**Background**

An education authority equips school workshops and public makerspaces by tender. Pupils and visitors engrave wood, leather, acrylic and rubber stamps there, and cut thin sheet, under the eye of one instructor. The authority needs a desktop CO2 laser engraver that fits an ordinary workbench. It compares bids mainly on price, so this is a cheap product, and it expects common spare parts for years.

**Goals**

- Laser power of 40 W over a field of 300 x 200 mm.
- Engraving passes at 400 mm/s or more across the whole field, in steps of 0.05 mm or finer.
- Work up to 15 mm thick and 5 kg. Small blocks, 10 to 50 mm wide, are held without tools.
- At least 60 m³/h of smoky air drawn off through a 100 mm hose.
- A technician can change the laser source without taking out the motion system.

**Constraints**

- It stands on a bench of 1,000 x 750 mm, exhaust connection included. It is at most 400 mm high when shut and 750 mm when open.
- Mass up to 35 kg. One person can roll it along the bench and park it.
- Supply 230 V, 300 W. Jobs come from a computer by USB.
- The cooling pump and its tank stand beside the machine. They connect by hose of 6 mm bore, and the pump takes its mains from the machine.
- Rooms up to 30 °C, with smoke and fine dust inside the machine.
- With the covers shut it is a Class 1 laser product to EN 60825-1. Opening the cover over the work stops the beam, even after any single fault in that circuit.
- One emergency stop cuts both the laser and the motion. High voltage and mains are reached only with a tool.
- 1,200 machines a year.

---

**Where a 700 mm tube can lie**

A sealed 40 W glass tube is 50 mm in diameter and 700 long, and it decides the cabinet. Front to back, the tube and the 94 mm that a rear exhaust needs make 794, and the bench is 750. Under the bed, it would still need the full width, and its clamps and water joints could be reached only through the motion system. So it lies across the back, in a closed bay above a shelf, and the cabinet becomes 810 x 500.

The work bay is at the front left and the electrical bay at the front right, with a steel wall between them. Water hoses go down on the work side of that wall, and over the electrical bay the shelf's only holes are filled by clinch nuts and screws, which keeps drips off the mains.

The anode end is 16 mm from the outside of the right wall. The supply strikes at 26 kV, and air between sharp edges holds only about 1 kV/mm. A 3 mm silicone hood therefore covers the anode cap, and a 2 mm phenolic disc lines the service plate behind it.

**Moving the light, not the laser**

Carrying the tube on the gantry would move glass, water and high voltage. I move mirrors instead: one fixed beside the tube, one on the gantry, one on the head above the lens. The price is alignment. Between the near and far corners the path grows by 306 + 204.5 = 510.5 mm, so an error of 1 mrad shifts the beam 0.5 mm at the lens. Each mirror plate gets three push screws and two sprung pull screws.

For X, a 12 mm miniature rail with one ball block lies on an extruded aluminium beam. Rollers on a profile are cheaper, but they need setting and they pick up soot. The motor is a NEMA 17 of 0.26 N m and 0.9° a step, with a 20-tooth MXL pulley. One turn moves 20 x 2.032 = 40.64 mm. Quarter steps give 40.64/1,600 = 0.025 mm, and 500 mm/s needs only 738 rpm, so there is no reducer. I count on a third of the holding torque at speed: 0.087 N m / 6.47 mm = 13 N.

Full-width passes are the hard case. Travel is 306 for a field of 300, which leaves 3 mm to stop in. At 400 mm/s that takes 0.4²/(2 x 0.003) = 27 m/s², or 8.5 N for a head of about 0.32 kg, before friction and the rotor's inertia. At 500 mm/s the head alone takes 13.3 N, which leaves the motor nothing for friction and its own rotor. So 500 is for narrower jobs.

For Y, two hardened 12 mm rods carry the gantry in ball bushes 57 long. With the head at the left, where the X motor hangs too, a rod carries about 13 N, and over 318 mm it sags 13 x 318³/(48 x 205,000 x 1,018) = 0.042 mm. An 8 mm rod would sag five times as much.

Two Y motors would need a second driver, and one lost step would skew the gantry. I use one motor of 0.42 N m with a shaft at both ends. It drives the right belt directly and the left one through a 5 mm cross shaft. Half of the 22 N that it gives at speed twists the 293 mm shaft by 0.03 mm at the belt, about one quarter step.

**Work, focus and smoke**

A lifting table needs four screws turning together. For 15 mm of work it is simpler to slide the lens: the barrel moves 18 mm in its sleeve, held by a thumb screw whose tip runs in a keyway. The red pointer rides on the barrel, so its dot stays in the focus at every height.

The bed is 2 mm aluminium on four 50 mm posts, under a loose slotted plate. Lift that plate off and a sprung jaw opens 60 mm for stamps. Its two springs press with about 5 N shut and 18 N open.

Smoke goes through a folded duct behind the bed to a 120 mm fan rated at 160 m³/h in free air. The outlet grille has 6,350 mm² of slots, as much as the 90 mm mouth of the spigot; the grille in the rear wall is a little tighter, about 5,780 mm². The slots are 8 mm wide to keep fingers out.

**Keeping hands out of the beam and the mains**

Three lids cover the top. The work lid opens 110° and leans on the edge of the fixed bridge, 12.5° past upright, so it needs no gas strut. The control cover is locked by one screw and the tube cover by two. The window is 3 mm acrylic, which is opaque to this wavelength.

With the work lid open, a finger must not reach the other two bays. A 46 mm hole for the beam would be easy to align through, but would let one into the tube bay. The hole is therefore 10 mm, as wide as the bore of the lens barrel, which the beam has to pass anyway. Over the dividing wall, under the bridge, a gap of about 24 mm would lead to the mains. A zinc-plated steel strip on two screws closes it. It goes on after the control cover's hinge pins, which go in that way.

The exhaust fan's air comes in through 20 slots in the floor beside the field. Bare, they would let scattered light out, so a hood is welded under them. It opens toward the middle of the machine, so light from the work meets coated steel first. Its mouth is 267 x 18.5 = 4,940 mm², and the slots together have 4,730, so it is no tighter than they are.

Live and neutral run through the emergency stop and a two-pole rocker in series, then to the laser supply, both outlets and both fans. The stop therefore also halts the pump and the exhaust; I accept that for one simple circuit. A lid switch, a flow switch in the return hose and the panel's enable output sit in series in the laser supply's protection loop.

The gantry's flat cable rolls in a loop on the cabinet floor. The pointer's lead rolls in a 17 x 10 gutter behind the beam, clear of the work.

**Making 1,200 a year**

That volume doesn't pay for press tools on large panels. The cabinet is 1.5 mm DC01 and the lids 1.0 mm, laser cut, folded, welded and powder coated. The right wall goes on the turret punch because of its 20 louvres. Floor, front and rear are one folded sheet. Thin sheet takes clinch nuts instead of threads.

Hinge brackets and pins are different: six per machine is 7,200 a year, so the brackets are stamped and the pins cold headed. Beam, Y carriages and mirror wedge are sawn from aluminium extrusions, and the optical tubes are turned. Tube, supply, motors, rail, rods, bushes, belts and fans are catalogue items.

The cabinet is welded and coated first. Duct, fans, sockets, controller, supply and bed follow. The motion unit is built and tensioned on the bench, lowered in and held by four screws. Then come the tube and the lids. To change a tube, the technician opens the tube cover, takes off the side plate, the upper straps, the hoses and the leads, and draws the tube out through an 84 mm hole. The motion unit stays put.

**Check against the brief**

- Field: met, 306 x 204.5 of travel.
- Step: met, 0.025 mm.
- 400 mm/s over the full width: to be tested, for the reason above; if steps are lost, the gantry's aluminium beam must be longer, to give more room to stop in.
- Work thickness: met, 18 mm of focus.
- 5 kg: met for strength. Spread over the bed the sheet alone would sag about 2.5 mm. All on the strip ahead of the clamp's opening, 44 mm wide at its narrowest, it gives 50 x 300/4 = 3,750 N·mm, or 128 MPa before counting the rib there; yield is about 190, but about 90 beside the rib's welds. The 6 x 2 mm that the finger notch leaves of the rib, 14 mm lower, brings it down to 3,750/14/12 = 22 MPa. At the rib's ends, 50 mm from the posts, the sheet alone carries at most 50 x 50 x 250/300 = 2,083 N·mm, or 54 MPa. The clamp's ends act as ribs, and the real sag is to be measured.
- Small blocks: met, jaw opening 60 mm.
- Smoke: to be tested. I estimate 70 m³/h through the shut cabinet, before the loss in the air slots' hood. That loss may use up much of the 10 in hand, and the narrow beam hole and the strip over the dividing wall keep out some air too, so the flow must be measured with hood and strip on. If it is short, the floor needs more slots and a deeper hood.
- Tube change: met, with about 730 mm free on the machine's right.
- Bench: met. With the castor pedals turned outward it takes about 900 x 650.
- Height: met, 344 shut and 653 open.
- Mass: estimated at 32 kg, to be weighed. Four castors, the front pair braked, let one person roll and park it.
- Supply: 230 V met; the 300 W is **missed** on the ratings, since the laser supply alone is rated at 300 W and the fans add 32 W, before the pump. So the panel board caps the tube current. Its top level is set on each machine with a wattmeter in the mains lead, so that the laser supply and the controller together draw at most 268 W less the pump's share; whether 40 W of light remains is to be measured; if not, a more efficient supply is needed.
- USB, hoses and pump outlet: met, with a slot for the controller's socket, 6 mm bore and one free outlet.
- Room at 30 °C: to be tested. The motor drivers may reach about 120 °C inside. Cooling water from a tank gets no cooler than the room, and such tubes usually want it below about 25 °C, so a chiller has to be agreed with the buyer.
- Smoke and dust inside: not shown. Rail and bushes have wipers, but the two moving mirrors and the home sensors lie open; a long run must show whether they need covers.
- Emergency stop: met, it cuts the mains of the laser supply, which also feeds the motor drivers.
- Mains and high voltage only with a tool: to be tested with a test finger. The covers are screwed shut. With the work lid open, the beam's hole is 10 mm wide, and the strip over the dividing wall leaves slits of under 4 mm.
- Class 1: to be tested. The floor's air hole and its 20 air slots have hoods; what light still gets out is to be measured.
- Lid stop after a single fault: **missed**. There is one microswitch, and if it sticks the beam stays on. A second, positively opened switch is needed before this can be offered. It must cut the mains of the laser supply alone, since one short in the protection loop would bypass two switches there; outlets and fans must branch off before it, and so must a 24 V supply for the controller, or pointer and light go dark while work is being set. The switch's place, the part of the lid that works it and the new way of the mains leads have still to be worked out.
- Price: not costed.
- Spare parts for years: catalogue types, but the term has still to be agreed with suppliers.

The model still lacks the second lid switch with its mains wiring, and the controller's own 24 V supply.

Two more points stay open. There is no air jet at the lens, so it needs frequent cleaning until a nozzle and an air pump are added. And most slots of the loose plate lie over solid bed, so they are only shallow pockets under the work. For cutting thin sheet, the bed must be opened under them and the cuts tried.

design.py (build123d, millimetres) builds the pieces and their assembly, and ends with product, the parts list, where each made piece names the folder of its shop programs. Its other words: bodies: what moves as one, the first standing still; joins: how the copies of a body hold; joints: a tree, each at 0 in the pose drawn; stops: copies that meet at the end of a range; couples: gears, screws, belts and cables; followers: pushed along until they touch; springs: their two ends; cables: drawn only; order: each copy with the way it comes from, and how far; show: about six seconds of the product at work; carries: the load of its use; yearly: how many are made in a year; spec: the ratings, loads, sizes and flows of such a product; drives: what moves each axis; tools: tool points with their payload. Part 1 of 4:

FILE: design.py
"""Desktop CO2 laser engraver, 40 W, field 300 x 200, linear guide rail version."""

import math

from build123d import *


# ---------------------------------------------------------------- cabinet
WIDTH, DEPTH = 810, 500
FLOOR, TOP = 75, 325  # underside and top of the cabinet
WALL, LID_T, STEEL, HEAVY = 1.5, 1, 2, 3  # sheet of the cabinet, of the lids, of the motion unit, of its stops and tapped plates
INSIDE = FLOOR + WALL
RIM, LIP = 36, 20  # side rims, and the lips that hang from them
KINK, SLOPE, NOSE = 343, 7.5, 18  # the top falls to the front from KINK, and rounds over
EAR_END, LIP_START = -322, -236  # along the slope from the kink
SILL, SILL_W = 250, 12
REAR_SILL = 232
BRIDGE_END, BRIDGE_LIP = 420, 18
BULKHEAD, SHELF = 368, 213
DIVIDER, DIVIDER_DROP = 528.5, 19
DIVIDER_VENT_Y, DIVIDER_VENT_D, DIVIDER_VENT_PITCH = 130, 50, 6.5  # slotted, so that nothing reaches the mains bay
GAP_LOW, GAP_SCREWS = 285, [(333, 291), (355, 291)]  # strip that closes the gap over the divider
RAY_HOLE = 10  # as wide as the barrel's bore, and too narrow for a finger
LUG_X, LUG_Y = (527, 549.5), 326
HOOD_X, HOOD_Y, HOOD_H = (222, 278), (6, 270), 14
AIR_HOLE = (250, 215)
AIR_SLOT, AIR_FIRST, AIR_PITCH, AIR_COUNT = (60, 4), (85, 96), 11, 20  # let in the exhaust fan's air, beside the field
SLOT_HOOD_X, SLOT_HOOD_Y, SLOT_HOOD_H = (51, 140), (91, 361), 20  # its mouth is larger than all the slots together
DRAIN_AT, DRAIN_D = (512, 480), 8  # in shelf and floor, on the work bay's side of the divider
LOUVRE_L, LOUVRE_W, LOUVRE_H = 54, 11, 4
LOUVRE_FIRST, LOUVRE_PITCH, LOUVRE_COUNT = (86, 122), (82, 18.5), (5, 4)
USB_AT, USB_SLOT = (18.5, 182.5), (18, 36)
PORT_AT, PORT_SIZE = (438, 253), (120, 124)  # side plate
PORT_SCREWS = [(PORT_AT[0] + y, PORT_AT[1] + z) for y, z in ((-54, 0), (54, 0), (0, -56), (0, 56))]
PORT_HOLE, PORT_HOLE_Z = 84, 260  # the tube goes in through it
INSULATOR_D, INSULATOR_T = PORT_HOLE - 2, 2  # lines the side plate behind the tube's anode
CASTOR_AT = [(x, y) for y in (28, DEPTH - 28) for x in (RIM, WIDTH - RIM)]
CASTOR_TURN = (-62, -94, 90, 90)  # the way each wheel trails
CASTOR_D, CASTOR_W, CASTOR_TRAIL = 50, 24, 24

# ---------------------------------------------------------------- lids
LID_X, COVER_X, TUBE_COVER_X = (RIM + 1, 526), (DIVIDER - 0.1 - LID_T, WIDTH - RIM - 1), (RIM + 1, WIDTH - RIM - 1)
LID_UP, LID_BACK, LID_DEEP = 7.5, 5.5, 17  # outer face above the pins, edge behind them, depth of the flanges
LID_OPEN = 110
TUBE_OPEN, TUBE_NOSE = 135, 13.5  # far enough to stay open with its deep skirt; edge ahead of its pins
TUBE_LIP = (60, 12)  # to lift the tube cover by
TUBE_GUSSET = (42, 84)  # along the cover's top and down its skirt
GRIP = (42, 22, 9.5)  # finger notch: widths and height
HANG_AT = -172  # hole to hang the lid in the coating line
WINDOW_AT, WINDOW, PANE, PANE_T = -171.5, (300, 182), (340, 220), 3
WINDOW_PITCH = (161, 201)
NOTCH = -13  # the control cover clears the hinge lug
LOCK_AT = (-250, -19.5)  # screw that shuts the control cover
TUBE_LOCK_AT = [(x, 222) for x in (RIM + 44, WIDTH - RIM - 44)]
PIN_D, PIN_HOLE, PIN_L, PIN_GROOVE, PIN_INSET, PIN_HEAD, PIN_TIP = 5, 5.3, 56, 14, 1.2, (8, 3), 0.8
CLIP_D, CLIP_W = 3.2, 0.65  # groove for a clip DIN 6799 3.2
BRACKET_L, BRACKET_Y = 50, (-12, 3.7)
PANEL_X = sum(COVER_X) / 2
OVERLAY_AT, OVERLAY, OVERLAY_T = -183.5, (170, 152), 0.5
STOP_AT, ROCKER_AT, DISPLAY_AT, LAMP_AT = (0, -50.5), (63, -226), (-22, -151), (18.5, -206)
DISPLAY, KEY_D, PANEL_PLAY = (40, 21), 11, 1
KEY_AT = [(x, y) for y in (-188.5, -206) for x in (-42, -23.5, -5)] + [(18.5, -188.5)]
PANEL_BOARD_AT, PANEL_BOARD = (-13, -178), (94, 92)
PANEL_PLUG = (32, 30)  # on the board
BOARD_T, BOARD_R, BOARD_HOLE, BOARD_INSET, STANDOFF_L = 1.6, 2, 3.2, 4.5, 8
INTERLOCK_AT, INTERLOCK_PITCH, INTERLOCK_SET = (-288, -18.3), 9.5, 2  # slots let its height be set
INTERLOCK_NOTCH = (26, 4.5)  # in the control cover's flange, so that only the work lid reaches the switch's lever

# ---------------------------------------------------------------- ray and optics
RAY_X, RAY_Z, TUBE_Y = 75, 255, PORT_AT[0]
HEAD_X, HEAD_Y = 158, 170
TUBE_X, TUBE_L, TUBE_D = RAY_X + 19, 700, 50  # the bay takes a tube 10 longer
LINER_T, LINER_FREE = 3, 4  # sponge, squeezed by a quarter: about 0.05 MPa on the glass
STRAP_X, STRAP_W, STRAP_POST, STRAP_WRAP = (244, 644), 20, 35, 140
STRAP_HOOK, STRAP_REACH, STRAP_FOOT = 40, 42, 6  # from the tube's axis: hook ahead, post behind, and the stand's screw ahead
MIRROR_D, MIRROR_T, MIRROR_LIP = 20, 3, 0.8
MOUNT, MOUNT_R, MOUNT_T, MOUNT_GAP, MOUNT_PITCH = 36, 2, 8, 2, 14.5
MOUNT_BACK, MOUNT_SEAT = MOUNT_T - MIRROR_LIP, -MIRROR_LIP - MOUNT_GAP  # from the mirror's face
PUSH_AT = [(0, MOUNT_PITCH), (-MOUNT_PITCH, -MOUNT_PITCH), (MOUNT_PITCH, -MOUNT_PITCH)]
PULL_AT = [(-MOUNT_PITCH, 0), (MOUNT_PITCH, 0)]
RING_D, RING_BORE, RING_L, RING_PINS, RING_PIN_D, FINE = 22, 8, 6, 15, 2, 0.75  # M22 x 0.75
RING_NOSE = 1.5  # plain, so that the ring meets the mirror before its thread meets the tap's lead
APERTURE, SEAT_D, SEAT_L, MOUNT_THREAD = 18, 20.2, 0.9, 5.1
STAND_T, STAND_FOOT, STAND_SCREWS = 3, 24, (7, 14)
STAND_Z = SHELF + WALL
LENS_D, LENS_T, FOCAL, FOCUS = 12, 2, 50.8, 18
SLEEVE_D, SLEEVE_L, SLEEVE_GUIDE, SLEEVE_BORE = 25, 20, 9, 18
SLEEVE_PILOT, FLANGE_D, FLANGE_T = 22, 44, 3  # the wedge's screws hold and clock the flange
BARREL_D, BARREL_BORE, COLLAR_D = 16, 10, 17.6
NECK_D, NECK_THREAD, NECK_NOSE = 14, (4, 9.5), 12.6  # M14 x 0.75 between these heights above the lens's lower face
CAP_D, CAP_UP, CAP_DOWN, CAP_THREAD, LENS_POCKET = 19, 8.5, 3, 5.6, (12.2, 1.2)
THUMB_TURN, THUMB_Z = -120, SLEEVE_GUIDE / 2 - SLEEVE_L  # the focus screw, below the head plate
KEYWAY_W, KEYWAY_FLOOR = 3.2, BARREL_D / 2 - 0.8  # its tip runs in a groove, so that the barrel slides without turning
POINTER_TILT, POINTER_D, POINTER_NOSE, POINTER_L = 23, 8, 8, 21  # its nose is threaded M8 x 0.75
ARM_T, ARM_R, ARM_W, ARM_BORE = 6, 11.5, 6, NECK_D + 0.05  # the pointer's bracket on the barrel's neck
SWIVEL_W, SWIVEL_REACH, SWIVEL_TAP = 14, 15, (7, 8.5)
HEAD_SLOTS = [((4, 10), (22, 8)), ((4, 12), (0, 55))]
HEAD_SPARE = (23, -15)  # hole for an air pipe
WEDGE_X, WEDGE_SCREWS, WEDGE_BORE, WEDGE_EYE = (-19, 11), [(-14.5, -12), (-14.5, 12)], 18.5, 10

# ---------------------------------------------------------------- motion unit
MIDDLE = 303  # the frame is symmetric about this x
FRAME_Y, FRAME_Z = (24, 346), (135, 185)
FRAME_HALF, FRAME_FLANGE, FRAME_FOOT = 165, 18, 28
FRAME_BOLTS = [(MIDDLE + x, y) for y in (FRAME_Y[0] + 17, FRAME_Y[1] - 17) for x in (-85, 85)]
SUPPORT_L, SUPPORT_SCREW = 306, (133, 16)
ROD_D, ROD_HALF, ROD_Z = 12, 207, 170
ROD_L = FRAME_Y[1] - FRAME_Y[0] - 2 * STEEL
BEARING_SEAT = 13.02  # for a bonded bearing F695
BUSH_D, BUSH_L = 21, 57  # long linear ball bush, 12 x 21 x 57
BUSH_BORE = BUSH_D + 0.02
CAR_Y, CAR_W, CAR_LOW, CAR_HIGH = 185, 30, -14, 18
CAR_SCREWS = [(x, y) for x in (-11.5, 11.5) for y in (-22, 22)]
LEDGE_END, LEDGE_L, LEDGE_R, LEDGE_HEEL, CLAMP_SCREWS = 34, 24, 5.5, 17, [(20.5, -7), (20.5, 7)]
Y_RANGE, COLLAR_L = (-88, 116.5), 12
PITCH, TEETH, BELT_W = 2.032, 20, 6.35  # MXL belt
BELT_BACK, BELT_LAND, BELT_TOOTH = 0.376, 0.254, 0.51
PULLEY_R = TEETH * PITCH / (2 * math.pi)
PULLEY_MID = 11.5  # from the hub's end to the middle of the teeth
Y_BELT_TEETH, X_BELT_TEETH = 292, 456
Y_SPAN, X_SPAN = [(count - TEETH) * PITCH / 2 for count in (Y_BELT_TEETH, X_BELT_TEETH)]
Y_BELT_HALF, SHAFT_Y, SHAFT_Z, SHAFT_D = 180, 48, 161, 5
SHAFT_X, SHAFT_L, COUPLING_D, COUPLING_BORE, COUPLING_L, COUPLING_SCREW = 118, 293, 12, 5.02, 24, 6.5
LEDGE_FLOOR = SHAFT_Z - ROD_Z + PULLEY_R - BELT_LAND - BELT_TOOTH
BELT_GRIP = 0.9  # the clamps squeeze the belt by a fifth
LEDGE_TOP = LEDGE_FLOOR + BELT_GRIP
FORK_GAP, FORK_BACK, FORK_W = 10.4, 11.5, 14
TONGUE_AT, TONGUE_W, TONGUE_END, TONGUE_PLAY = 12, 6, 23.5, 0.4  # slides in a slot, and keeps the fork from turning
TONGUE_LEG, TONGUE_SLOT = (FORK_GAP + STEEL) / 2, (TONGUE_W + TONGUE_PLAY, STEEL + TONGUE_PLAY)
MOTOR_S, MOTOR_PITCH, MOTOR_PILOT, X_MOTOR_L, Y_MOTOR_L = 42.3, 31, 22, 34, 40  # NEMA 17
MOTOR_HOLES = [(x * MOTOR_PITCH / 2, y * MOTOR_PITCH / 2) for x in (-1, 1) for y in (-1, 1)]
PLATE_Z = ROD_Z + CAR_HIGH  # underside of the gantry's end plates
BEAM_Y, BEAM_W, BEAM_H, BEAM_L, BEAM_WALL, BEAM_RIB = 218, 28, 15, 378, 2.5, 8
BEAM_Z = PLATE_Z + STEEL
GUTTER_W, GUTTER_H = 17, 10  # along the beam's back; the pointer's lead rolls in it
BEAM_SCREWS, BEAM_END_SCREWS = (178, 169), (5, 11)  # from the middle; above the underside
RAIL_L, RAIL_W, RAIL_H, RAIL_PITCH, RAIL_HOLES = 350, 12, 8, 25, 14  # miniature rail 12
RAIL_AT = [RAIL_PITCH * (k - (RAIL_HOLES - 1) / 2) for k in range(RAIL_HOLES)]
BLOCK_H, BLOCK_HOLES = 13, [(x, y) for x in (-7.5, 7.5) for y in (-10, 10)]
CARRIAGE_Z, CARRIAGE_HALF = BEAM_Z + BEAM_H + BLOCK_H, 35
BUFFER_D, BUFFER_BORE, BUFFER_H, BUFFER_AT = 12, 3.2, 6, [(-30, 26), (30, 26)]
X_RANGE = [MIDDLE + side * (BEAM_L / 2 - BUFFER_AT[1][0] - BUFFER_D / 2) - HEAD_X for side in (-1, 1)]
X_MOTOR_AT, X_BELT_Z, X_CLAMP_PITCH = (58, 194), BEAM_Z + 2 + PULLEY_MID, 13
APRON_Y = X_MOTOR_AT[1] - PULLEY_R - BELT_BACK  # the carriage's apron lies on the belt's back
X_LUG = 522
POST_L, POST_AT = 15, [(-16, 27), (16, 27), (0, 68)]
HEAD_Z, HEAD_T = CARRIAGE_Z + STEEL + POST_L, 4
X_SENSOR_X, SENSOR_PITCH = 117, 22
Y_SENSOR_AT = (X_MOTOR_AT[0], PLATE_Z + STEEL / 2)
Y_FLAG = 223  # the left end plate's edge, which darkens that sensor before the gantry meets its stop
PERCH_X, PERCH_Y, PERCH_SCREWS = (RAY_X - 29, RAY_X + 19), (120, 136, 178), [(RAY_X - 19, 126), (RAY_X + 9, 126)]

# ---------------------------------------------------------------- bed
BED_AT, BED, BED_POST, VENT_T = (MIDDLE, 190), (320, 236), 50, 1.5
BED_Z = INSIDE + BED_POST
BED_HOLES = [(x, y) for x in (-150, 150) for y in (-111, 111)]
VENT_SLOT, VENT_PITCH, VENT_COUNT = (36, 4), (48, 26), (6, 8)
VENT_GRIP, VENT_GRIP_D = (0, -26), 20  # finger hole over the clamp's window
VICE_W, VICE_Y, VICE_END = 200, (-60, 10), 42  # window of the stamp clamp, and its rear end
JAW, VICE_ROD_D, VICE_ROD_X, VICE_ROD_Z = (196, 10, 16), 5, 80, -9.5
VICE_GROOVE, VICE_PLAY, JAW_TOP = 4, 0.5, STEEL - 0.2  # the rods' clips stand off the two welded ends
VICE_ROD_L = VICE_END - VICE_Y[0] + 2 * (STEEL + VICE_PLAY + VICE_GROOVE)
FINGER, VICE_FLANGE = (22, 14, 10), 22  # width, reach and depth of the notch to get behind the middle of the shut jaw
GUIDE_D, GUIDE_WALL, GUIDE_BORE, GUIDE_L = 7, 1, VICE_ROD_D + 0.1, 40  # long bushes keep the jaw from cocking
VICE_HOLE, VICE_END_HOLE = GUIDE_D + 0.1, VICE_ROD_D + 0.5
LENS_Z = BED_Z + STEEL + VENT_T + FOCAL
ARM_Z = HEAD_Z - SLEEVE_L - FOCUS - ARM_T / 2  # middle of the pointer's bracket, which meets the sleeve at the top of the focus

# ---------------------------------------------------------------- services
LIGHT_AT, LIGHT_L = (262, 287), 300
DUCT_X, DUCT_Y, DUCT_TOP, DUCT_LIP = (190, 400), (348, 497), 188, 339
DUCT_SCREWS = [(x, y) for x in (DUCT_X[0] - 9, DUCT_X[1] + 9) for y in (370, 470)]
BLOWER_AT, BLOWER, BLOWER_T, BLOWER_PITCH, SPIGOT_D, SPIGOT_L = (295, 137), 120, 38, 105, 98, 30
THROAT, SPIGOT_PLATE, SPIGOT_CONE, SPIGOT_MOUTH = BLOWER - 5, 128, 24, 90  # the grilles span the fan's whole throat, and a cone leads it to the hose
GRILLE_SLOT, GRILLE_WEB, GRILLE_RINGS = 8, 1.5, 3  # keeps fingers out of the fan
FAN_AT, FAN, FAN_T, FAN_PITCH = (620, 145), 80, 25, 71.5
FAN_LEADS = (FAN_AT[0] + 35, FAN_AT[1] - 25)  # where they leave the fan, clear of its corner nut
INLET_AT, INLET_PITCH, EARTH_AT, OUTLET_AT = (762, 170), 40, (762, 115), [(700, 175), (700, 120)]
SUPPLY_AT, SUPPLY = (655, 235), (145, 165, 90)
SUPPLY_HOLES = [(x, y) for x in (-60, 60) for y in (-70, 70)]
RETURN_X, FEED_X, HOSE_Y, HOSE_Z = 450, 490, 383, 90  # both hoses leave the tube bay on the work bay's side of the divider
FLOW_AT, FLOW_PITCH = (RETURN_X, 452), 30
HOSE_D, HOSE_CLIP_AT, HOSE_CLIP_ARM = 9, (FEED_X, 430), 13
HOSE_CLIPS_X, HOME_CLIPS_X, HOME_Y = (200, 380, 560, 720), (100, 280, 460), 405  # behind the bulkhead, and under the shelf
CONTROLLER_AT, CONTROLLER = (750, USB_AT[1]), (110, 70)
CONTROLLER_PLUGS = {"power": (-34.5, 27), "x": (-16, 27), "y": (-16, -27), "x home": (2, 27), "pointer": (14, 27), "y home": (26, 27), "light": (38, 27)}
RACK_Y, RACK_SCREWS = 3.5, [(702, 20), (738, 20)]
REAR_GROMMETS = [(RETURN_X, HOSE_Z), (FEED_X, HOSE_Z)]
SHELF_GROMMETS = [(RETURN_X, HOSE_Y), (FEED_X, HOSE_Y)]
BULKHEAD_GROMMETS = [(600, 292), (690, 292)]  # the leads leave above the tube, so no drip follows them
DIVIDER_GROMMETS = [(64, 94), (40, 200), (350, 272), (50, 228), (HOME_Y, 196)]
GROMMET_HOLE = 14
COVER_STUD, TUBE_STUD, COVER_CLIP, LOOM_CLIP = (-50, -50), (600, 16), (40, -22), (756, 286)
RIBBON_X, RIBBON_Y, RIBBON_PITCH, CLIP_EYE = 22, 150, 1.27, 6
LEAD_Y, LEAD_CLIP = 212, (96, 224)  # the pointer's cores cross the left end plate between the X pulley and the Y home sensor
LEAD_TURN, LEAD_LANE, LEAD_LOOP = 26, 4, 12  # past the gutter's clip they turn back, so that the wrapped lead rolls in a loop left of the head

UP, DOWN, LEFT, RIGHT, FRONT, REAR = (0, 0, 1), (0, 0, -1), (-1, 0, 0), (1, 0, 0), (0, -1, 0), (0, 1, 0)
LEAD_IN = 0.5
CAR_TAP, RAIL_TAP, BEAM_TAP, END_TAP, WEDGE_TAP = (7, 9), (5.5, 7), (7.5, 9.5), (6, 7.5), (6, 8)  # depths of thread and of tap drill
CLINCH = {3: (4.2, 6.3, 1.5), 4: (5.4, 7.9, 2)}  # hole, diameter and height of a clinch nut
CLEAR = {2: 2.4, 3: 3.4, 4: 4.5, 5: 5.5, 8: 9}  # clearance holes; a tapped hole is drawn at the thread's size


# ---------------------------------------------------------------- sketches and features
def sin(angle):
    return math.sin(math.radians(angle))


def cos(angle):
    return math.cos(math.radians(angle))


def tan(angle):
    return sin(angle) / cos(angle)


def outline(*corners):
    """A closed sketch through corners (x, y), or (x, y, radius) where they are rounded."""
    points, edges, ends = [Vector(c[0], c[1]) for c in corners], [], []
    for k, (corner, point) in enumerate(zip(corners, points)):
        back, on = (points[k - 1] - point).normalized(), (points[(k + 1) % len(points)] - point).normalized()
        reach = corner[2] / tan(back.get_angle(on) / 2) if len(corner) > 2 else 0
        ends.append((point + back * reach, point + on * reach))
        if reach:
            edges.append(Edge.make_tangent_arc(ends[-1][0], -back, ends[-1][1]))
    edges += [Edge.make_line(a[1], b[0]) for a, b in zip(ends, ends[1:] + ends[:1]) if (a[1] - b[0]).length > 1e-6]
    return Face(Wire(edges))


def strip(t, *corners, r=None):
    """Section of a bent sheet, t thick to the left of the corners. The inside radius is r, or a corner's third number."""
    points = [Vector(c[0], c[1]) for c in corners]
    ways = [(b - a).normalized() for a, b in zip(points, points[1:])]
    near, far = [], []
    for corner, point, a, b in zip(corners, points, ways[:1] + ways, ways + ways[-1:]):
        turn, inside = a.cross(b).Z, corner[2] if len(corner) > 2 else r or t
        other = point + Vector(-a.Y - b.Y, a.X + b.X) * (t / (1 + a.dot(b)))
        radii = (0, 0) if abs(turn) < 1e-9 else (inside + t, inside) if turn > 0 else (inside, inside + t)
        near.append((point.X, point.Y, radii[0]))
        far.append((other.X, other.Y, radii[1]))
    return outline(*near, *far[::-1])


def span(x0, x1, y0, y1, r=0):
    return outline((x0, y0, r), (x1, y0, r), (x1, y1, r), (x0, y1, r))


def rect(size, centre=(0, 0), r=0):
    return span(centre[0] - size[0] / 2, centre[0] + size[0] / 2, centre[1] - size[1] / 2, centre[1] + size[1] / 2, r)


def slot(size, centre=(0, 0)):
    return rect(size, centre, min(size) / 2)


def disc(d, centre=(0, 0)):
    return Face(Wire.make_circle(d / 2, Plane((*centre, 0))))


def hexagon(flats):
    return outline(*[(flats / 2 / cos(30) * cos(a), flats / 2 / cos(30) * sin(a)) for a in range(0, 360, 60)])


def pad(axis, start, end, *sketches, mode=Mode.ADD, frame=Location()):
    """Extrudes sketches along an axis from start to end. They are drawn in y-z, x-z or x-y."""
    plane, way = {"x": (Plane.YZ.offset(start), RIGHT), "y": (Plane.XZ.offset(-start), REAR), "z": (Plane.XY.offset(start), UP)}[axis]
    turned_way = (Location((0, 0, 0), frame.orientation) * Location(way)).position * math.copysign(1, end - start)
    extrude([frame * plane.location * sketch for sketch in sketches], abs(end - start), turned_way, mode=mode)


def cut(axis, start, end, *sketches, frame=Location()):
    pad(axis, start, end, *sketches, mode=Mode.SUBTRACT, frame=frame)


def holes(axis, start, end, d, centres, frame=Location()):
    cut(axis, start, end, *[disc(d, centre) for centre in centres], frame=frame)


def spin(*corners, mode=Mode.ADD):
    """Revolves the corners (radius, z) about z."""
    revolve(Plane.XZ * outline(*corners), Axis.Z, mode=mode)


def tapped(frame, d, pitch, thread, depth):
    """A blind tapped hole into the frame's -z, with the point of its tap drill."""
    core = (d - pitch) / 2
    section = outline((0, 0), (d / 2, 0), (d / 2, -thread), (core, -thread), (core, -depth), (0, -depth - core / tan(59)))
    revolve(frame * Plane.XZ.location * section, Axis(frame.position, Plane(frame).z_dir), mode=Mode.SUBTRACT)


def at(point, way=UP, across=None):
    """A place whose z points the given way."""
    return Plane(point, across or (REAR if abs(way[0]) == 1 else RIGHT), way).location


def shifted(points, by):
    return [(x + by[0], y + by[1]) for x, y in points]


def square(pitch, centre=(0, 0)):
    return shifted([(x * pitch / 2, y * pitch / 2) for x in (-1, 1) for y in (-1, 1)], centre)


def corners_of(board, centre=(0, 0)):
    return shifted([(x * (board[0] / 2 - BOARD_INSET), y * (board[1] / 2 - BOARD_INSET)) for x in (-1, 1) for y in (-1, 1)], centre)


def on_slope(along, up=0):
    """(y, z) of a point given along the top's slope from the kink, and above it."""
    return KINK + along * cos(SLOPE) - up * sin(SLOPE), TOP + along * sin(SLOPE) + up * cos(SLOPE)


def pin_offset(slope, opening):
    """How far from the bridge's face and under its top a lid's pins lie, so that the open lid leans on the bridge's edge."""
    lean, edge = opening - 90 - slope, 2 * WALL
    reach = LID_UP + edge - edge * cos(lean) - edge * sin(lean) + LID_UP * sin(lean) / cos(slope)
    away = reach / (cos(lean) - sin(lean) * tan(slope))
    return away, (LID_UP + away * sin(slope)) / cos(slope)


def in_lid(y, z):
    """A point of the cabinet in the coordinates of a shut front lid."""
    y, z = y - PIN_Y, z - PIN_Z
    return y * cos(SLOPE) + z * sin(SLOPE), z * cos(SLOPE) - y * sin(SLOPE)


def by_lid(along, up):
    """(y, z) in the cabinet of a point of a shut front lid."""
    return PIN_Y + along * cos(SLOPE) - up * sin(SLOPE), PIN_Z + along * sin(SLOPE) + up * cos(SLOPE)


def stand_screws(mount):
    """(x, y) of the two screws in the foot of a mirror stand."""
    return [tuple((mount * Location((side * STAND_SCREWS[0], 0, STAND_SCREWS[1]))).position)[:2] for side in (-1, 1)]


BROW = TOP - KINK * tan(SLOPE)  # where the slope meets the front
PIN_Y, PIN_Z = [edge - offset for edge, offset in zip((KINK, TOP), pin_offset(SLOPE, LID_OPEN))]
TUBE_PIN_Y, TUBE_PIN_Z = BRIDGE_END + pin_offset(0, TUBE_OPEN)[0], TOP - LID_UP
SLOPED = Location((0, KINK, TOP), (SLOPE, 0, 0))
COVER = Location((0, PIN_Y, PIN_Z), (SLOPE, 0, 0))
LID = Location((0, PIN_Y, PIN_Z), (SLOPE - LID_OPEN, 0, 0))
TUBE_COVER = Location((0, TUBE_PIN_Y, TUBE_PIN_Z))
PANEL = COVER * Location((PANEL_X, 0, LID_UP))
HEAD = Location((HEAD_X, HEAD_Y, 0))
MIRROR_1 = at((RAY_X, TUBE_Y, RAY_Z), (-1, 1, 0), (-1, -1, 0))
MIRROR_2 = at((RAY_X, HEAD_Y, RAY_Z), (-1, -1, 0), (1, -1, 0))
ON_WEDGE = at((0, 0, 0), (1, 0, 1), REAR)
MIRROR_3 = Location((HEAD_X, HEAD_Y, RAY_Z)) * ON_WEDGE
WINDOW_SCREWS = [(sum(LID_X) / 2 + x * WINDOW_PITCH[0], WINDOW_AT + y * WINDOW_PITCH[1] / 2) for y in (-1, 1) for x in (-1, 0, 1)]
STRAP_POSTS, STRAP_FEET = [[(x, TUBE_Y + y) for x in STRAP_X] for y in (STRAP_REACH, -STRAP_FOOT)]
POINTER_X = (ARM_Z - LENS_Z + FOCAL) * tan(POINTER_TILT)  # its ray crosses the lens's axis in the focus
SUPPORT_SCREWS = [(MIDDLE + side * SUPPORT_SCREW[0], y) for y in (FRAME_Y[0] + STEEL + SUPPORT_SCREW[1], FRAME_Y[1] - STEEL - SUPPORT_SCREW[1]) for side in (-1, 1)]
FLOW_SCREWS = [(FLOW_AT[0], FLOW_AT[1] + side * FLOW_PITCH / 2) for side in (-1, 1)]
INLET_SCREWS = [(INLET_AT[0] + side * INLET_PITCH / 2, INLET_AT[1]) for side in (-1, 1)]
LIGHT_SCREWS = [(LIGHT_AT[0] + side * (LIGHT_L / 2 - 5), LIGHT_AT[1]) for side in (-1, 1)]
INTERLOCK_SCREWS = [by_lid(INTERLOCK_AT[0] + side * INTERLOCK_PITCH / 2, INTERLOCK_AT[1]) for side in (-1, 1)]
X_SENSOR_SCREWS = [(X_SENSOR_X, APRON_Y - STEEL / 2 + side * SENSOR_PITCH / 2) for side in (-1, 1)]
Y_SENSOR_SCREWS = [(Y_SENSOR_AT[0], Y_SENSOR_AT[1] + side * SENSOR_PITCH / 2) for side in (-1, 1)]
HOSE_CLIP_SCREW = (HOSE_CLIP_AT[0] + HOSE_CLIP_ARM, HOSE_CLIP_AT[1])
LOUVRE_AT = [(LOUVRE_FIRST[0] + i * LOUVRE_PITCH[0], LOUVRE_FIRST[1] + k * LOUVRE_PITCH[1]) for i in range(LOUVRE_COUNT[0]) for k in range(LOUVRE_COUNT[1])]


# ---------------------------------------------------------------- cabinet; its sheets share the cabinet's corner as their origin
def grille(*closed):
    """Ring slots over the exhaust fan's blades, with three spokes; `closed` are parts of the outer ring that stay sheet."""
    rings = [disc(d) - disc(d - 2 * GRILLE_SLOT) for d in [THROAT - 2 * k * (GRILLE_SLOT + GRILLE_WEB) for k in range(GRILLE_RINGS)]]
    spokes = [Rotation(0, 0, turn) * span(-2, 2, -THROAT, 0) for turn in (0, 120, 240)]
    return [face for k, ring in enumerate(rings) for face in (Sketch(ring.faces()) - [*spokes, *closed * (k == 0)]).faces()]


def make_body():
    """Floor, front and rear wall in one fold, with a sill on each wall and an ear at each corner."""
    trough = [(0, FLOOR), (DEPTH, FLOOR)]
    with BuildPart() as body:
        pad("x", WALL, WIDTH - WALL, strip(WALL, (0, SILL - 4), *trough, (DEPTH, REAR_SILL - 4)))
        pad("x", RIM + WALL, WIDTH - RIM - WALL, strip(WALL, (SILL_W, SILL), (0, SILL), *trough, (DEPTH, REAR_SILL), (DEPTH - SILL_W, REAR_SILL)))
        for x in (WALL, WIDTH - RIM):
            pad("x", x, x + RIM - WALL, strip(WALL, on_slope(EAR_END), (0, BROW, NOSE - WALL), *trough, (DEPTH, TOP)))
        floor, rear = (FLOOR, INSIDE), (DEPTH - WALL, DEPTH)
        holes("z", *floor, CLEAR[8], CASTOR_AT)
        holes("z", *floor, CLEAR[4], SUPPORT_SCREWS + shifted(BED_HOLES, BED_AT) + shifted(SUPPLY_HOLES, SUPPLY_AT) + [HOSE_CLIP_SCREW])
        holes("z", *floor, CLEAR[3], DUCT_SCREWS + RACK_SCREWS + FLOW_SCREWS)
        holes("z", *floor, 50, [AIR_HOLE])
        holes("z", *floor, DRAIN_D + 2, [DRAIN_AT])
        cut("z", *floor, *[slot(AIR_SLOT, (AIR_FIRST[0], AIR_FIRST[1] + k * AIR_PITCH)) for k in range(AIR_COUNT)])
        beyond_duct = span(-30, 30, 0, THROAT), span(-THROAT, THROAT, -THROAT, INSIDE + 6 - BLOWER_AT[1])
        cut("y", *rear, *[Location(BLOWER_AT) * face for face in grille(*beyond_duct)])
        cut("y", *rear, disc(FAN - 4, FAN_AT), rect((27.5, 32), INLET_AT, 2), *[rect((34, 34), p, 1) for p in OUTLET_AT])
        holes("y", *rear, CLINCH[4][0], square(BLOWER_PITCH, BLOWER_AT))
        holes("y", *rear, CLINCH[3][0], TUBE_LOCK_AT + INLET_SCREWS)
        holes("y", *rear, CLEAR[4], square(FAN_PITCH, FAN_AT) + [EARTH_AT])
        holes("y", *rear, GROMMET_HOLE, REAR_GROMMETS)
    return body.part


def make_left_wall():
    """A side with its rim folded in, and lips folded down for the lids' pins."""
    fold, relief, gap = 2 * WALL, 2 * WALL + 1, 1
    rim, lip = [(RIM, 0), (0, 0), (0, -2 * fold)], [(RIM, -LIP), (RIM, 0), (0, 0), (0, -2 * fold)]
    neck = [(RIM - relief, 0), (0, 0), (0, -2 * fold)]
    level = Location((0, 0, TOP))
    with BuildPart() as wall:
        pad("x", 0, WALL, outline((0, FLOOR, fold), (DEPTH, FLOOR, fold), (DEPTH, TOP - relief), (KINK + relief * tan(SLOPE / 2), TOP - relief),
                                  on_slope(EAR_END - WALL, -relief), on_slope(EAR_END - WALL), (0, BROW, NOSE)))
        for start, end, section in ((EAR_END, -gap, neck), (EAR_END, LIP_START - WALL, rim), (LIP_START, -gap, lip)):
            pad("y", start, end, strip(WALL, *section), frame=SLOPED)
        for start, end, section in ((KINK + gap, DEPTH - WALL, neck), (KINK + gap, BRIDGE_END, rim), (BRIDGE_END + WALL, DEPTH - WALL, lip)):
            pad("y", start, end, strip(WALL, *section), frame=level)
        holes("x", RIM - WALL, RIM, PIN_HOLE, [(PIN_Y, PIN_Z), (TUBE_PIN_Y, TUBE_PIN_Z)])
    return wall.part


def right_wall_blank():
    """The right side before its louvres are formed."""
    with BuildPart() as wall:
        add(make_left_wall().mirror(Plane.YZ.offset(WIDTH / 2)))
        cut("x", WIDTH - WALL, WIDTH, slot(USB_SLOT, USB_AT), disc(PORT_HOLE, (TUBE_Y, PORT_HOLE_Z)))
        holes("x", WIDTH - WALL, WIDTH, CLINCH[3][0], PORT_SCREWS)
    return wall.part


def louvre_hood(x):
    """The room under a louvre that rises from the plane at x; it is open at its lower edge."""
    half, low = LOUVRE_L / 2, -LOUVRE_W / 2
    foot = [(x, -half, low), (x, half, low), (x, half, -low), (x, -half, -low)]
    ridge = [(x + LOUVRE_H, LOUVRE_H - half, low), (x + LOUVRE_H, half - LOUVRE_H, low)]
    faces = [foot, [foot[0], foot[1], ridge[1], ridge[0]], [foot[3], foot[2], ridge[1], ridge[0]], [foot[0], foot[3], ridge[0]], [foot[1], foot[2], ridge[1]]]
    return Solid(Shell([Face(Wire.make_polygon(face)) for face in faces])).fix()


def make_right_wall():
    with BuildPart() as wall:
        add(right_wall_blank())
        with Locations(*[(0, y, z) for y, z in LOUVRE_AT]):
            add(louvre_hood(WIDTH))
            add(louvre_hood(WIDTH - WALL), mode=Mode.SUBTRACT)
    return wall.part


def make_bridge():
    with BuildPart() as bridge:
        pad("x", RIM, WIDTH - RIM, strip(WALL, (BRIDGE_END, TOP - BRIDGE_LIP), (BRIDGE_END, TOP), (KINK, TOP), (KINK, TOP - BRIDGE_LIP)))
    return bridge.part


def make_shelf():
    """Bulkhead and floor of the tube bay. Its seams are welded tight, and it has no opening over the electrical bay."""
    top, upright, flat = TOP - WALL, (BULKHEAD, BULKHEAD + WALL), (SHELF, SHELF + WALL)
    with BuildPart() as shelf:
        pad("x", WALL, WIDTH - WALL, strip(WALL, (BULKHEAD, top), (BULKHEAD, SHELF), (DEPTH - WALL, SHELF)))
        cut("y", *upright, *[outline((x, top), (x + way * 3, top), (x, top - 3)) for x, way in ((WALL, 1), (WIDTH - WALL, -1))])
        holes("y", *upright, RAY_HOLE, [(RAY_X, RAY_Z)])
        holes("y", *upright, GROMMET_HOLE, BULKHEAD_GROMMETS)
        holes("y", *upright, CLINCH[3][0], LIGHT_SCREWS)
        holes("z", *flat, CLINCH[3][0], stand_screws(MIRROR_1))
        holes("z", *flat, CLINCH[4][0], STRAP_POSTS + STRAP_FEET)
        holes("z", *flat, DRAIN_D, [DRAIN_AT])
        holes("z", *flat, GROMMET_HOLE, SHELF_GROMMETS)
    return shelf.part


def make_divider():
    """Wall between the work bay and the electrical bay."""
    faces, back, under = (DIVIDER, DIVIDER + WALL), DEPTH - WALL, -DIVIDER_DROP - 4
    ear = INTERLOCK_AT[0] + 13  # the edge stays flat and high where the lid switch sits
    with BuildPart() as divider:
        pad("x", *faces, outline((WALL + 2, INSIDE), (back - 2, INSIDE), (back, INSIDE + 2), (back, SHELF), (BULKHEAD, SHELF), (BULKHEAD, on_slope(-22, under)[1]),
                                 on_slope(-22, under), on_slope(ear, under), on_slope(ear, -DIVIDER_DROP), on_slope(EAR_END, -DIVIDER_DROP),
                                 (SILL_W + 4, SILL - 4), (WALL, SILL - 4), (WALL, INSIDE + 2)))
        pad("y", ear + 3, -22, strip(WALL, (DIVIDER + 14, -DIVIDER_DROP), (DIVIDER, -DIVIDER_DROP), (DIVIDER, under - 2)), frame=SLOPED)
        rows = [k * DIVIDER_VENT_PITCH for k in range(-3, 4)]
        vent_z = X_BELT_Z - rows[0]  # a key reaches the X belt's tension screw through the lowest slot
        cut("x", *faces, *[slot((round(math.sqrt(DIVIDER_VENT_D ** 2 - 4 * z ** 2)), 4), (DIVIDER_VENT_Y, vent_z + z)) for z in rows])
        holes("x", *faces, GROMMET_HOLE, DIVIDER_GROMMETS)
        holes("x", *faces, CLINCH[3][0], [by_lid(*LOCK_AT), *GAP_SCREWS])
        cut("x", *faces, *[slot((CLEAR[2], CLEAR[2] + INTERLOCK_SET), screw) for screw in INTERLOCK_SCREWS])
    return divider.part


def make_hinge_lug():
    top = TOP - WALL
    with BuildPart() as lug:
        pad("y", LUG_Y, KINK, strip(WALL, (LUG_X[1], top - 14), (LUG_X[1], top), (LUG_X[0], top), (LUG_X[0], top - 14)))
        holes("x", *LUG_X, PIN_HOLE, [(PIN_Y, PIN_Z)])
    return lug.part


def make_air_hood():
    """Covers the air hole in the floor, so that no light gets out."""
    (left, right), (front, back), low, clear = HOOD_X, HOOD_Y, FLOOR - HOOD_H, 2 * WALL + 1
    with BuildPart() as hood:
        pad("y", front + clear, back, strip(WALL, (left, FLOOR), (left, low), (right, low), (right, FLOOR)))
        pad("x", left + clear, right - clear, strip(WALL, (front, FLOOR), (front, low), (back, low)))
    return hood.part


def make_slot_hood():
    """Covers the air slots; it is open toward the machine's middle, so that light from the work meets steel first."""
    (left, right), (front, back), low = SLOT_HOOD_X, SLOT_HOOD_Y, FLOOR - SLOT_HOOD_H
    with BuildPart() as hood:
        pad("x", left + WALL, right, strip(WALL, (front, FLOOR), (front, low), (back, low), (back, FLOOR)))
    return hood.part


def make_slot_hood_end():
    left, (front, back), low = SLOT_HOOD_X[0], SLOT_HOOD_Y, FLOOR - SLOT_HOOD_H
    with BuildPart() as end:
        pad("x", left, left + WALL, outline((front, low, 2 * WALL), (back, low, 2 * WALL), (back, FLOOR), (front, FLOOR)))
    return end.part


def make_gap_strip():
    """Closes the gap between divider and bridge, so that no finger gets from the work bay to the mains."""
    faces, front, back, step = (DIVIDER - WALL, DIVIDER), LUG_Y, BULKHEAD - 2, KINK + 2 * WALL
    low_top, top = TOP - BRIDGE_LIP - 1, TOP - WALL - 1
    with BuildPart() as cover:
        pad("x", *faces, outline((front, GAP_LOW, 2), (back, GAP_LOW, 2), (back, top, 2), (step, top, 2), (step, low_top), (front, low_top, 2)))
        holes("x", *faces, CLEAR[3], GAP_SCREWS)
    return cover.part


def make_side_plate():
    with BuildPart() as plate:
        pad("z", 0, WALL, rect(PORT_SIZE, r=3))
        holes("z", 0, WALL, CLEAR[3], shifted(PORT_SCREWS, (-PORT_AT[0], -PORT_AT[1])))
    return plate.part


def make_insulator():
    with BuildPart() as insulator:
        pad("z", 0, INSULATOR_T, disc(INSULATOR_D))
    return insulator.part


# ---------------------------------------------------------------- lids, each about the line of its pins
def side_flanges(left, right, start, end, cheek):
    """Folds both sides of a lid down; the cheek is a flange's outline."""
    pad("y", start, end, strip(LID_T, (right, LID_UP - 4), (right, LID_UP), (left, LID_UP), (left, LID_UP - 4)))
    for x in (left, right - LID_T):
        pad("x", x, x + LID_T, cheek)
        holes("x", x, x + LID_T, PIN_HOLE, [(0, 0)])


def front_lid(left, right):
    """A shallow tray with a round nose, a lip that rests on the sill, and a finger notch."""
    low, fold, middle = LID_UP - LID_DEEP, 2 * LID_T, (left + right) / 2
    nose = in_lid(0, BROW)[0] + NOSE * tan(45 - SLOPE / 2)
    start, end, inner = nose + 1.5, LID_BACK - fold - 1, LID_UP - LID_T
    corner = in_lid(LID_T, BROW - LID_T * tan(45 - SLOPE / 2))
    foot = in_lid(LID_T, SILL + 4)
    cheek = outline((LID_BACK - 1, low, 1), (LID_BACK - 1, LID_UP - fold - 1), (end, LID_UP - fold - 1), (end, LID_UP - fold), (start, LID_UP - fold), (start, LID_UP - fold - 0.5),
                    (nose, LID_UP - fold - 0.5), (nose, inner), (*corner, NOSE - LID_T - 0.1), foot, (foot[0] + 10, foot[1]), (nose + 10, low))
    wide, narrow, high = GRIP
    with BuildPart() as lid:
        pad("x", left + fold, right - fold, strip(LID_T, (LID_BACK, low), (LID_BACK, LID_UP), (*in_lid(0, BROW), NOSE - LID_T), in_lid(0, SILL), in_lid(SILL_W, SILL)))
        side_flanges(left, right, start, end, cheek)
        for x in (left + fold, right - fold - 1):  # bend reliefs
            cut("x", x, x + 1, span(end, LID_BACK, low, LID_UP), span(nose + 0.3, start, inner, LID_UP))
        cut("y", 0, SILL_W, outline(*[(middle + side * x / 2, SILL + z) for side in (1, -1) for x, z in ((wide, 0), (wide, 2.5), (narrow, high))[::side]]), frame=COVER.inverse())
    return lid.part


def make_work_lid():
    top = (LID_UP - LID_T, LID_UP)
    with BuildPart() as lid:
        add(front_lid(*LID_X))
        cut("z", *top, rect(WINDOW, (sum(LID_X) / 2, WINDOW_AT), 10))
        holes("z", *top, CLEAR[4], WINDOW_SCREWS)
        holes("x", LID_X[0], LID_X[0] + LID_T, 4.5, [(HANG_AT, 0)])
    return lid.part


def make_window():
    with BuildPart() as pane:
        pad("z", 0, PANE_T, rect(PANE, r=6))
        holes("z", 0, PANE_T, 5, shifted(WINDOW_SCREWS, (-sum(LID_X) / 2, -WINDOW_AT)))
    return pane.part


def panel_openings(start, end, rocker, frame=Location()):
    cut("z", start, end, rect([side + PANEL_PLAY for side in DISPLAY], DISPLAY_AT), rect(rocker, ROCKER_AT), disc(3 + PANEL_PLAY, LAMP_AT), *[disc(KEY_D + PANEL_PLAY, p) for p in KEY_AT], frame=frame)


def make_control_cover():
    left, face = COVER_X[0], Location((PANEL_X, 0, LID_UP))
    with BuildPart() as cover:
        add(front_lid(*COVER_X))
        cut("x", left, LUG_X[1] + 1, span(NOTCH, LID_BACK, -LID_DEEP, LID_UP))
        cut("x", left, LUG_X[1] + 1, span(LID_BACK - 3, LID_BACK, -LID_DEEP, LID_UP))
        pad("x", left, left + LID_T, outline((LOCK_AT[0] - 10, 0), (LOCK_AT[0] - 6, LOCK_AT[1] - 5, 3), (LOCK_AT[0] + 6, LOCK_AT[1] - 5, 3), (LOCK_AT[0] + 10, 0)))
        holes("x", left, left + LID_T, CLEAR[3], [LOCK_AT])
        cut("x", left, left + LID_T, rect((INTERLOCK_NOTCH[0], 2 * INTERLOCK_NOTCH[1]), (INTERLOCK_AT[0], LID_UP - LID_DEEP), 2))
        panel_openings(-LID_T, 0, (22, 28.5), face)
        holes("z", -LID_T, 0, 22.3, [STOP_AT], face)
        holes("z", -LID_T, 0, 4.2, corners_of(PANEL_BOARD, PANEL_BOARD_AT), face)  # clinch standoffs M3
    return cover.part


def make_overlay():
    with BuildPart() as overlay:
        pad("z", 0, OVERLAY_T, rect(OVERLAY, (0, OVERLAY_AT), 10))
        panel_openings(0, OVERLAY_T, (22.6, 29.8))
    return overlay.part


def make_tube_cover():
    (left, right), low, fold = TUBE_COVER_X, LID_UP - LID_DEEP, 2 * LID_T
    back, start = DEPTH + LID_T - TUBE_PIN_Y, fold + 1 - TUBE_NOSE
    end, lock = back - 5, TUBE_LOCK_AT[0][1] - TUBE_PIN_Z
    cheek = outline((1 - TUBE_NOSE, low, 1), (end, low, 1), (end, LID_UP - fold), (start, LID_UP - fold), (start, LID_UP - fold - 1), (1 - TUBE_NOSE, LID_UP - fold - 1))
    with BuildPart() as cover:
        pad("x", left + fold + 1, right - fold - 1, strip(LID_T, (back, lock - 6), (back, LID_UP), (-TUBE_NOSE, LID_UP), (-TUBE_NOSE, low)))
        pad("y", back - LID_T, back, span(left, right, lock - 6, LID_UP - 5, 2))
        pad("x", (WIDTH - TUBE_LIP[0]) / 2, (WIDTH + TUBE_LIP[0]) / 2, strip(LID_T, (back + TUBE_LIP[1], lock - 11), (back, lock - 11), (back, lock)))
        side_flanges(left, right, start, end, cheek)
        holes("y", back - LID_T, back, CLEAR[3], shifted(TUBE_LOCK_AT, (0, -TUBE_PIN_Z)))
    return cover.part


def make_cover_gusset():
    """Ties the tube cover's skirt to a side flange."""
    long, deep = TUBE_GUSSET
    with BuildPart() as gusset:
        pad("x", 0, LID_T, outline((0, 0), (-long, 0, 2), (-long, 3 - LID_DEEP, 2), (-8, -deep, 2), (0, -deep)))
    return gusset.part


def make_pin_bracket():
    top = LID_UP - LID_T
    with BuildPart() as bracket:
        pad("y", *BRACKET_Y, strip(LID_T, (BRACKET_L, -6), (BRACKET_L, top), (0, top), (0, -6)))
        holes("x", 0, BRACKET_L, PIN_HOLE, [(0, 0)])
    return bracket.part


def clip_groove(z):
    spin((CLIP_D / 2, z), (CLIP_D, z), (CLIP_D, z + CLIP_W), (CLIP_D / 2, z + CLIP_W), mode=Mode.SUBTRACT)


def make_hinge_pin():
    """Drawn back by its head against the spring, to take the lid off."""
    r, (head, high) = PIN_D / 2, PIN_HEAD
    with BuildPart() as pin:
        spin((0, -high), (head / 2, -high, 0.3), (head / 2, 0), (r, 0), (r, PIN_L - PIN_TIP), (r - PIN_TIP, PIN_L), (0, PIN_L))
        clip_groove(PIN_GROOVE)
    return pin.part


SPRINGS = {  # wire, outside, active coils, free and fitted length
    "pin": (0.5, 6.6, 6, 19, PIN_GROOVE - LID_T),
    "mirror": (0.6, 5.2, 4, 10, 7),
    "vice": (0.7, 9, 32, 112, VICE_END - VICE_Y[0] - JAW[1]),
}


def coil(wire, outer, coils, free, fitted):
    with BuildPart() as spring:
        spin((outer / 2 - wire, 0), (outer / 2, 0), (outer / 2, fitted), (outer / 2 - wire, fitted))
    return spring.part


def make_pin_spring():
    return coil(*SPRINGS["pin"])


def make_mirror_spring():
    return coil(*SPRINGS["mirror"])


def make_vice_spring():
    return coil(*SPRINGS["vice"])


# ---------------------------------------------------------------- exhaust and controller rack
def make_duct():
    """With the floor it makes the way from the bed's rear edge to the exhaust fan."""
    left, right = DUCT_X
    with BuildPart() as duct:
        pad("y", *DUCT_Y, strip(WALL, (right + 16, INSIDE + WALL), (right, INSIDE + WALL), (right, DUCT_TOP), (left, DUCT_TOP), (left, INSIDE + WALL), (left - 16, INSIDE + WALL)))
        pad("z", DUCT_TOP - WALL, DUCT_TOP, span(left + 5, right - 5, DUCT_LIP, DUCT_Y[1], 2))
        cut("z", DUCT_TOP - WALL, DUCT_TOP, *[rect((12, 8), (BLOWER_AT[0] + side * BLOWER_PITCH / 2, DUCT_Y[1]), 2) for side in (-1, 1)])  # room for the fan's nuts
        holes("z", INSIDE, INSIDE + WALL, CLINCH[3][0], DUCT_SCREWS)
    return duct.part


def make_spigot_plate():
    with BuildPart() as plate:
        pad("z", 0, WALL, rect((SPIGOT_PLATE, SPIGOT_PLATE), r=6))
        cut("z", 0, WALL, *grille())
        holes("z", 0, WALL, CLEAR[4], square(BLOWER_PITCH))
    return plate.part


def spigot_inside():
    """(radius, z, radius of the corner) from the mouth to the foot."""
    neck, foot = SPIGOT_D / 2 - LID_T, THROAT / 2 + 0.5
    return [(SPIGOT_MOUTH / 2, 0), (neck, 0, 2), (neck, SPIGOT_L, 4), (foot, SPIGOT_L + SPIGOT_CONE - 4, 4), (foot, SPIGOT_L + SPIGOT_CONE)]


def make_spigot():
    with BuildPart() as spigot:  # takes a hose of 100
        revolve(Plane.XZ * strip(LID_T, *spigot_inside()[::-1]), Axis.Z)
    return spigot.part

def make_rack():
    """Carries the controller behind the front wall."""
    left, right, top = CONTROLLER_AT[0] - CONTROLLER[0] / 2 - 3, CONTROLLER_AT[0] + CONTROLLER[0] / 2 + 1, CONTROLLER_AT[1] + CONTROLLER[1] / 2 + 3
    with BuildPart() as rack:
        pad("x", left, left + 56, strip(WALL, (RACK_Y, top - 10), (RACK_Y, INSIDE), (28, INSIDE)))
        pad("y", RACK_Y, RACK_Y + WALL, outline((left, INSIDE + 24), (left + 56, INSIDE + 24), (right, top - 80, 3), (right, top, 3), (left, top, 3)))
        holes("y", RACK_Y, RACK_Y + WALL, 4.2, corners_of(CONTROLLER, CONTROLLER_AT))
        holes("z", INSIDE, INSIDE + WALL, CLINCH[3][0], RACK_SCREWS)
    return rack.part


def board(size):
    with BuildPart() as laminate:
        pad("z", 0, BOARD_T, rect(size, r=BOARD_R))
        holes("z", 0, BOARD_T, BOARD_HOLE, corners_of(size))
    return laminate.part


def make_controller():
    return board(CONTROLLER)


def make_panel_board():
    return board(PANEL_BOARD)


# ---------------------------------------------------------------- frame and Y axis; the members are drawn about the frame's middle
def make_frame_support():
    high = FRAME_Z[0] - INSIDE
    with BuildPart() as support:
        pad("x", -SUPPORT_L / 2, SUPPORT_L / 2, strip(STEEL, (FRAME_FOOT, high), (0, high), (0, 0), (FRAME_FOOT, 0)))
        holes("z", 0, STEEL, CLINCH[4][0], [(side * SUPPORT_SCREW[0], SUPPORT_SCREW[1]) for side in (-1, 1)])
        holes("z", high - STEEL, high, CLINCH[4][0], shifted(FRAME_BOLTS[:2], (-MIDDLE, -FRAME_Y[0] - STEEL)))
    return support.part


def make_front_member():
    (low, high), y = FRAME_Z, FRAME_Y[0]
    with BuildPart() as member:
        pad("x", -FRAME_HALF, FRAME_HALF, strip(STEEL, (y + 12, high), (y, high), (y, low), (y + FRAME_FOOT, low)))
        pad("y", y, y + STEEL, span(-ROD_HALF - 14, ROD_HALF + 14, low + 6, high - 6, 3))
        holes("y", y, y + STEEL, CLEAR[5], [(-ROD_HALF, ROD_Z), (ROD_HALF, ROD_Z)])
        holes("y", y, y + STEEL, 7, [(side * (Y_BELT_HALF - PULLEY_MID + 3.5), SHAFT_Z) for side in (-1, 1)])  # for the key of the pulleys' set screws
        holes("z", low, low + STEEL, CLEAR[4], shifted(FRAME_BOLTS[:2], (-MIDDLE, 0)))
    return member.part


def make_rear_member():
    """Notched for the exhaust; the post at its left end carries the Y home sensor."""
    (low, high), y, end = FRAME_Z, FRAME_Y[1], ROD_HALF + 14
    post, mouth = Y_SENSOR_AT[0] - MIDDLE, [x - MIDDLE for x in DUCT_X]
    with BuildPart() as member:
        pad("x", -FRAME_HALF, FRAME_HALF, strip(STEEL, (y - FRAME_FOOT, low), (y, low), (y, low + 10)))
        pad("y", y - STEEL, y, outline((post - 12, low + 6, 3), (end, low + 6, 3), (end, high, 3), (mouth[1], high, 2), (mouth[1], low + 20, 4), (mouth[0], low + 20, 4), (mouth[0], high, 2),
                                       (post + 12, high, 2), (post + 12, high + 21, 3), (post - 12, high + 21, 3)))
        holes("y", y - STEEL, y, CLEAR[5], [(-ROD_HALF, ROD_Z), (ROD_HALF, ROD_Z)])
        holes("y", y - STEEL, y, CLEAR[4], [(-Y_BELT_HALF, SHAFT_Z), (Y_BELT_HALF, SHAFT_Z)])
        cut("y", y - STEEL, y, *[rect(TONGUE_SLOT[::-1], (side * (Y_BELT_HALF - TONGUE_LEG), SHAFT_Z - side * TONGUE_AT)) for side in (-1, 1)])
        holes("y", y - STEEL, y, CLINCH[3][0], shifted(Y_SENSOR_SCREWS, (-MIDDLE, 0)))
        holes("z", low, low + STEEL, CLEAR[4], shifted(FRAME_BOLTS[2:], (-MIDDLE, 0)))
    return member.part


def side_member(side):
    """A channel that is open toward the rod, and hides the belt."""
    web, tip, (low, high) = side * FRAME_HALF, side * (FRAME_HALF + FRAME_FLANGE), FRAME_Z
    pad("y", FRAME_Y[0] + STEEL, FRAME_Y[1] - STEEL, strip(STEEL, *[(tip, high), (web, high), (web, low), (tip, low)][::side]))


def make_left_member():
    with BuildPart() as member:
        side_member(-1)
        holes("x", -FRAME_HALF - STEEL, -FRAME_HALF, BEARING_SEAT, [(SHAFT_Y, SHAFT_Z)])
    return member.part


def make_right_member():
    web = (FRAME_HALF, FRAME_HALF + STEEL)
    with BuildPart() as member:
        side_member(1)
        holes("x", *web, MOTOR_PILOT + 0.3, [(SHAFT_Y, SHAFT_Z)])
        holes("x", *web, CLEAR[3], shifted(MOTOR_HOLES, (SHAFT_Y, SHAFT_Z)))
    return member.part


def carriage_section():
    """(x, z) about the rod: a block with a ledge for the belt, and a heel for its clamp."""
    half = CAR_W / 2
    return [(-half, CAR_LOW), (LEDGE_END, CAR_LOW), (LEDGE_END, LEDGE_FLOOR), (LEDGE_HEEL, LEDGE_FLOOR), (LEDGE_HEEL, LEDGE_TOP), (half, LEDGE_TOP), (half, CAR_HIGH), (-half, CAR_HIGH)]


def make_y_carriage():
    """Holds a ball bush; its ledge is cut back to pass pulley and idler."""
    with BuildPart() as carriage:
        pad("y", -BUSH_L / 2, BUSH_L / 2, outline(*carriage_section()))
        cut("z", CAR_LOW, CAR_HIGH, *[span(CAR_W / 2, 2 * LEDGE_END, side * LEDGE_L / 2, side * BUSH_L, LEDGE_R) for side in (-1, 1)])
        holes("y", -BUSH_L / 2, BUSH_L / 2, BUSH_BORE, [(0, 0)])
        chamfer(carriage.edges().filter_by(lambda edge: edge.is_closed), LEAD_IN)
        for x, y in CAR_SCREWS:
            tapped(Location((x, y, CAR_HIGH)), 3, 0.5, *CAR_TAP)
        holes("z", CAR_LOW, LEDGE_TOP, 3, CLAMP_SCREWS)
    return carriage.part


def make_y_belt_clamp():
    """Rocks on the carriage's heel, so that its screws press it on the belt whatever the belt's thickness."""
    with BuildPart() as clamp:
        pad("z", 0, STEEL, span(CAR_W / 2 + 0.3, LEDGE_END - 2, -LEDGE_L / 2, LEDGE_L / 2, 2))
        holes("z", 0, STEEL, CLEAR[3], CLAMP_SCREWS)
    return clamp.part


def make_idler_fork():
    """A screw in its back draws the belt tight."""
    leg, back, near, far = FORK_GAP / 2 + STEEL, FORK_BACK + STEEL, TONGUE_W / 2 - TONGUE_AT, -TONGUE_W / 2 - TONGUE_AT
    with BuildPart() as fork:
        pad("y", -FORK_W / 2, FORK_W / 2, strip(STEEL, (-6, -leg), (back, -leg), (back, leg), (-6, leg), r=1))
        pad("z", -leg, STEEL - leg, outline((-6, 0), (-6, -FORK_W / 2), (2, far, 2), (TONGUE_END, far, 1.5), (TONGUE_END, near, 1.5), (FORK_BACK - 3, near, 1), (FORK_BACK - 3, 0)))
        holes("z", -leg, leg, CLEAR[4], [(0, 0)])
        holes("x", FORK_BACK, back, CLINCH[4][0], [(0, 0)])
    return fork.part


def make_cross_shaft():
    with BuildPart() as shaft:
        pad("z", 0, SHAFT_L, disc(SHAFT_D))
        chamfer(shaft.edges().filter_by(GeomType.CIRCLE), LEAD_IN)
    return shaft.part


def make_coupling():
    r, half, bore = COUPLING_D / 2, COUPLING_L / 2, COUPLING_BORE / 2
    with BuildPart() as coupling:
        spin((bore, -half), (r, -half), (r, half), (bore, half))
        chamfer(coupling.edges().filter_by(GeomType.CIRCLE), LEAD_IN)
        holes("x", 0, r, 3, [(0, -COUPLING_SCREW), (0, COUPLING_SCREW)])
    return coupling.part
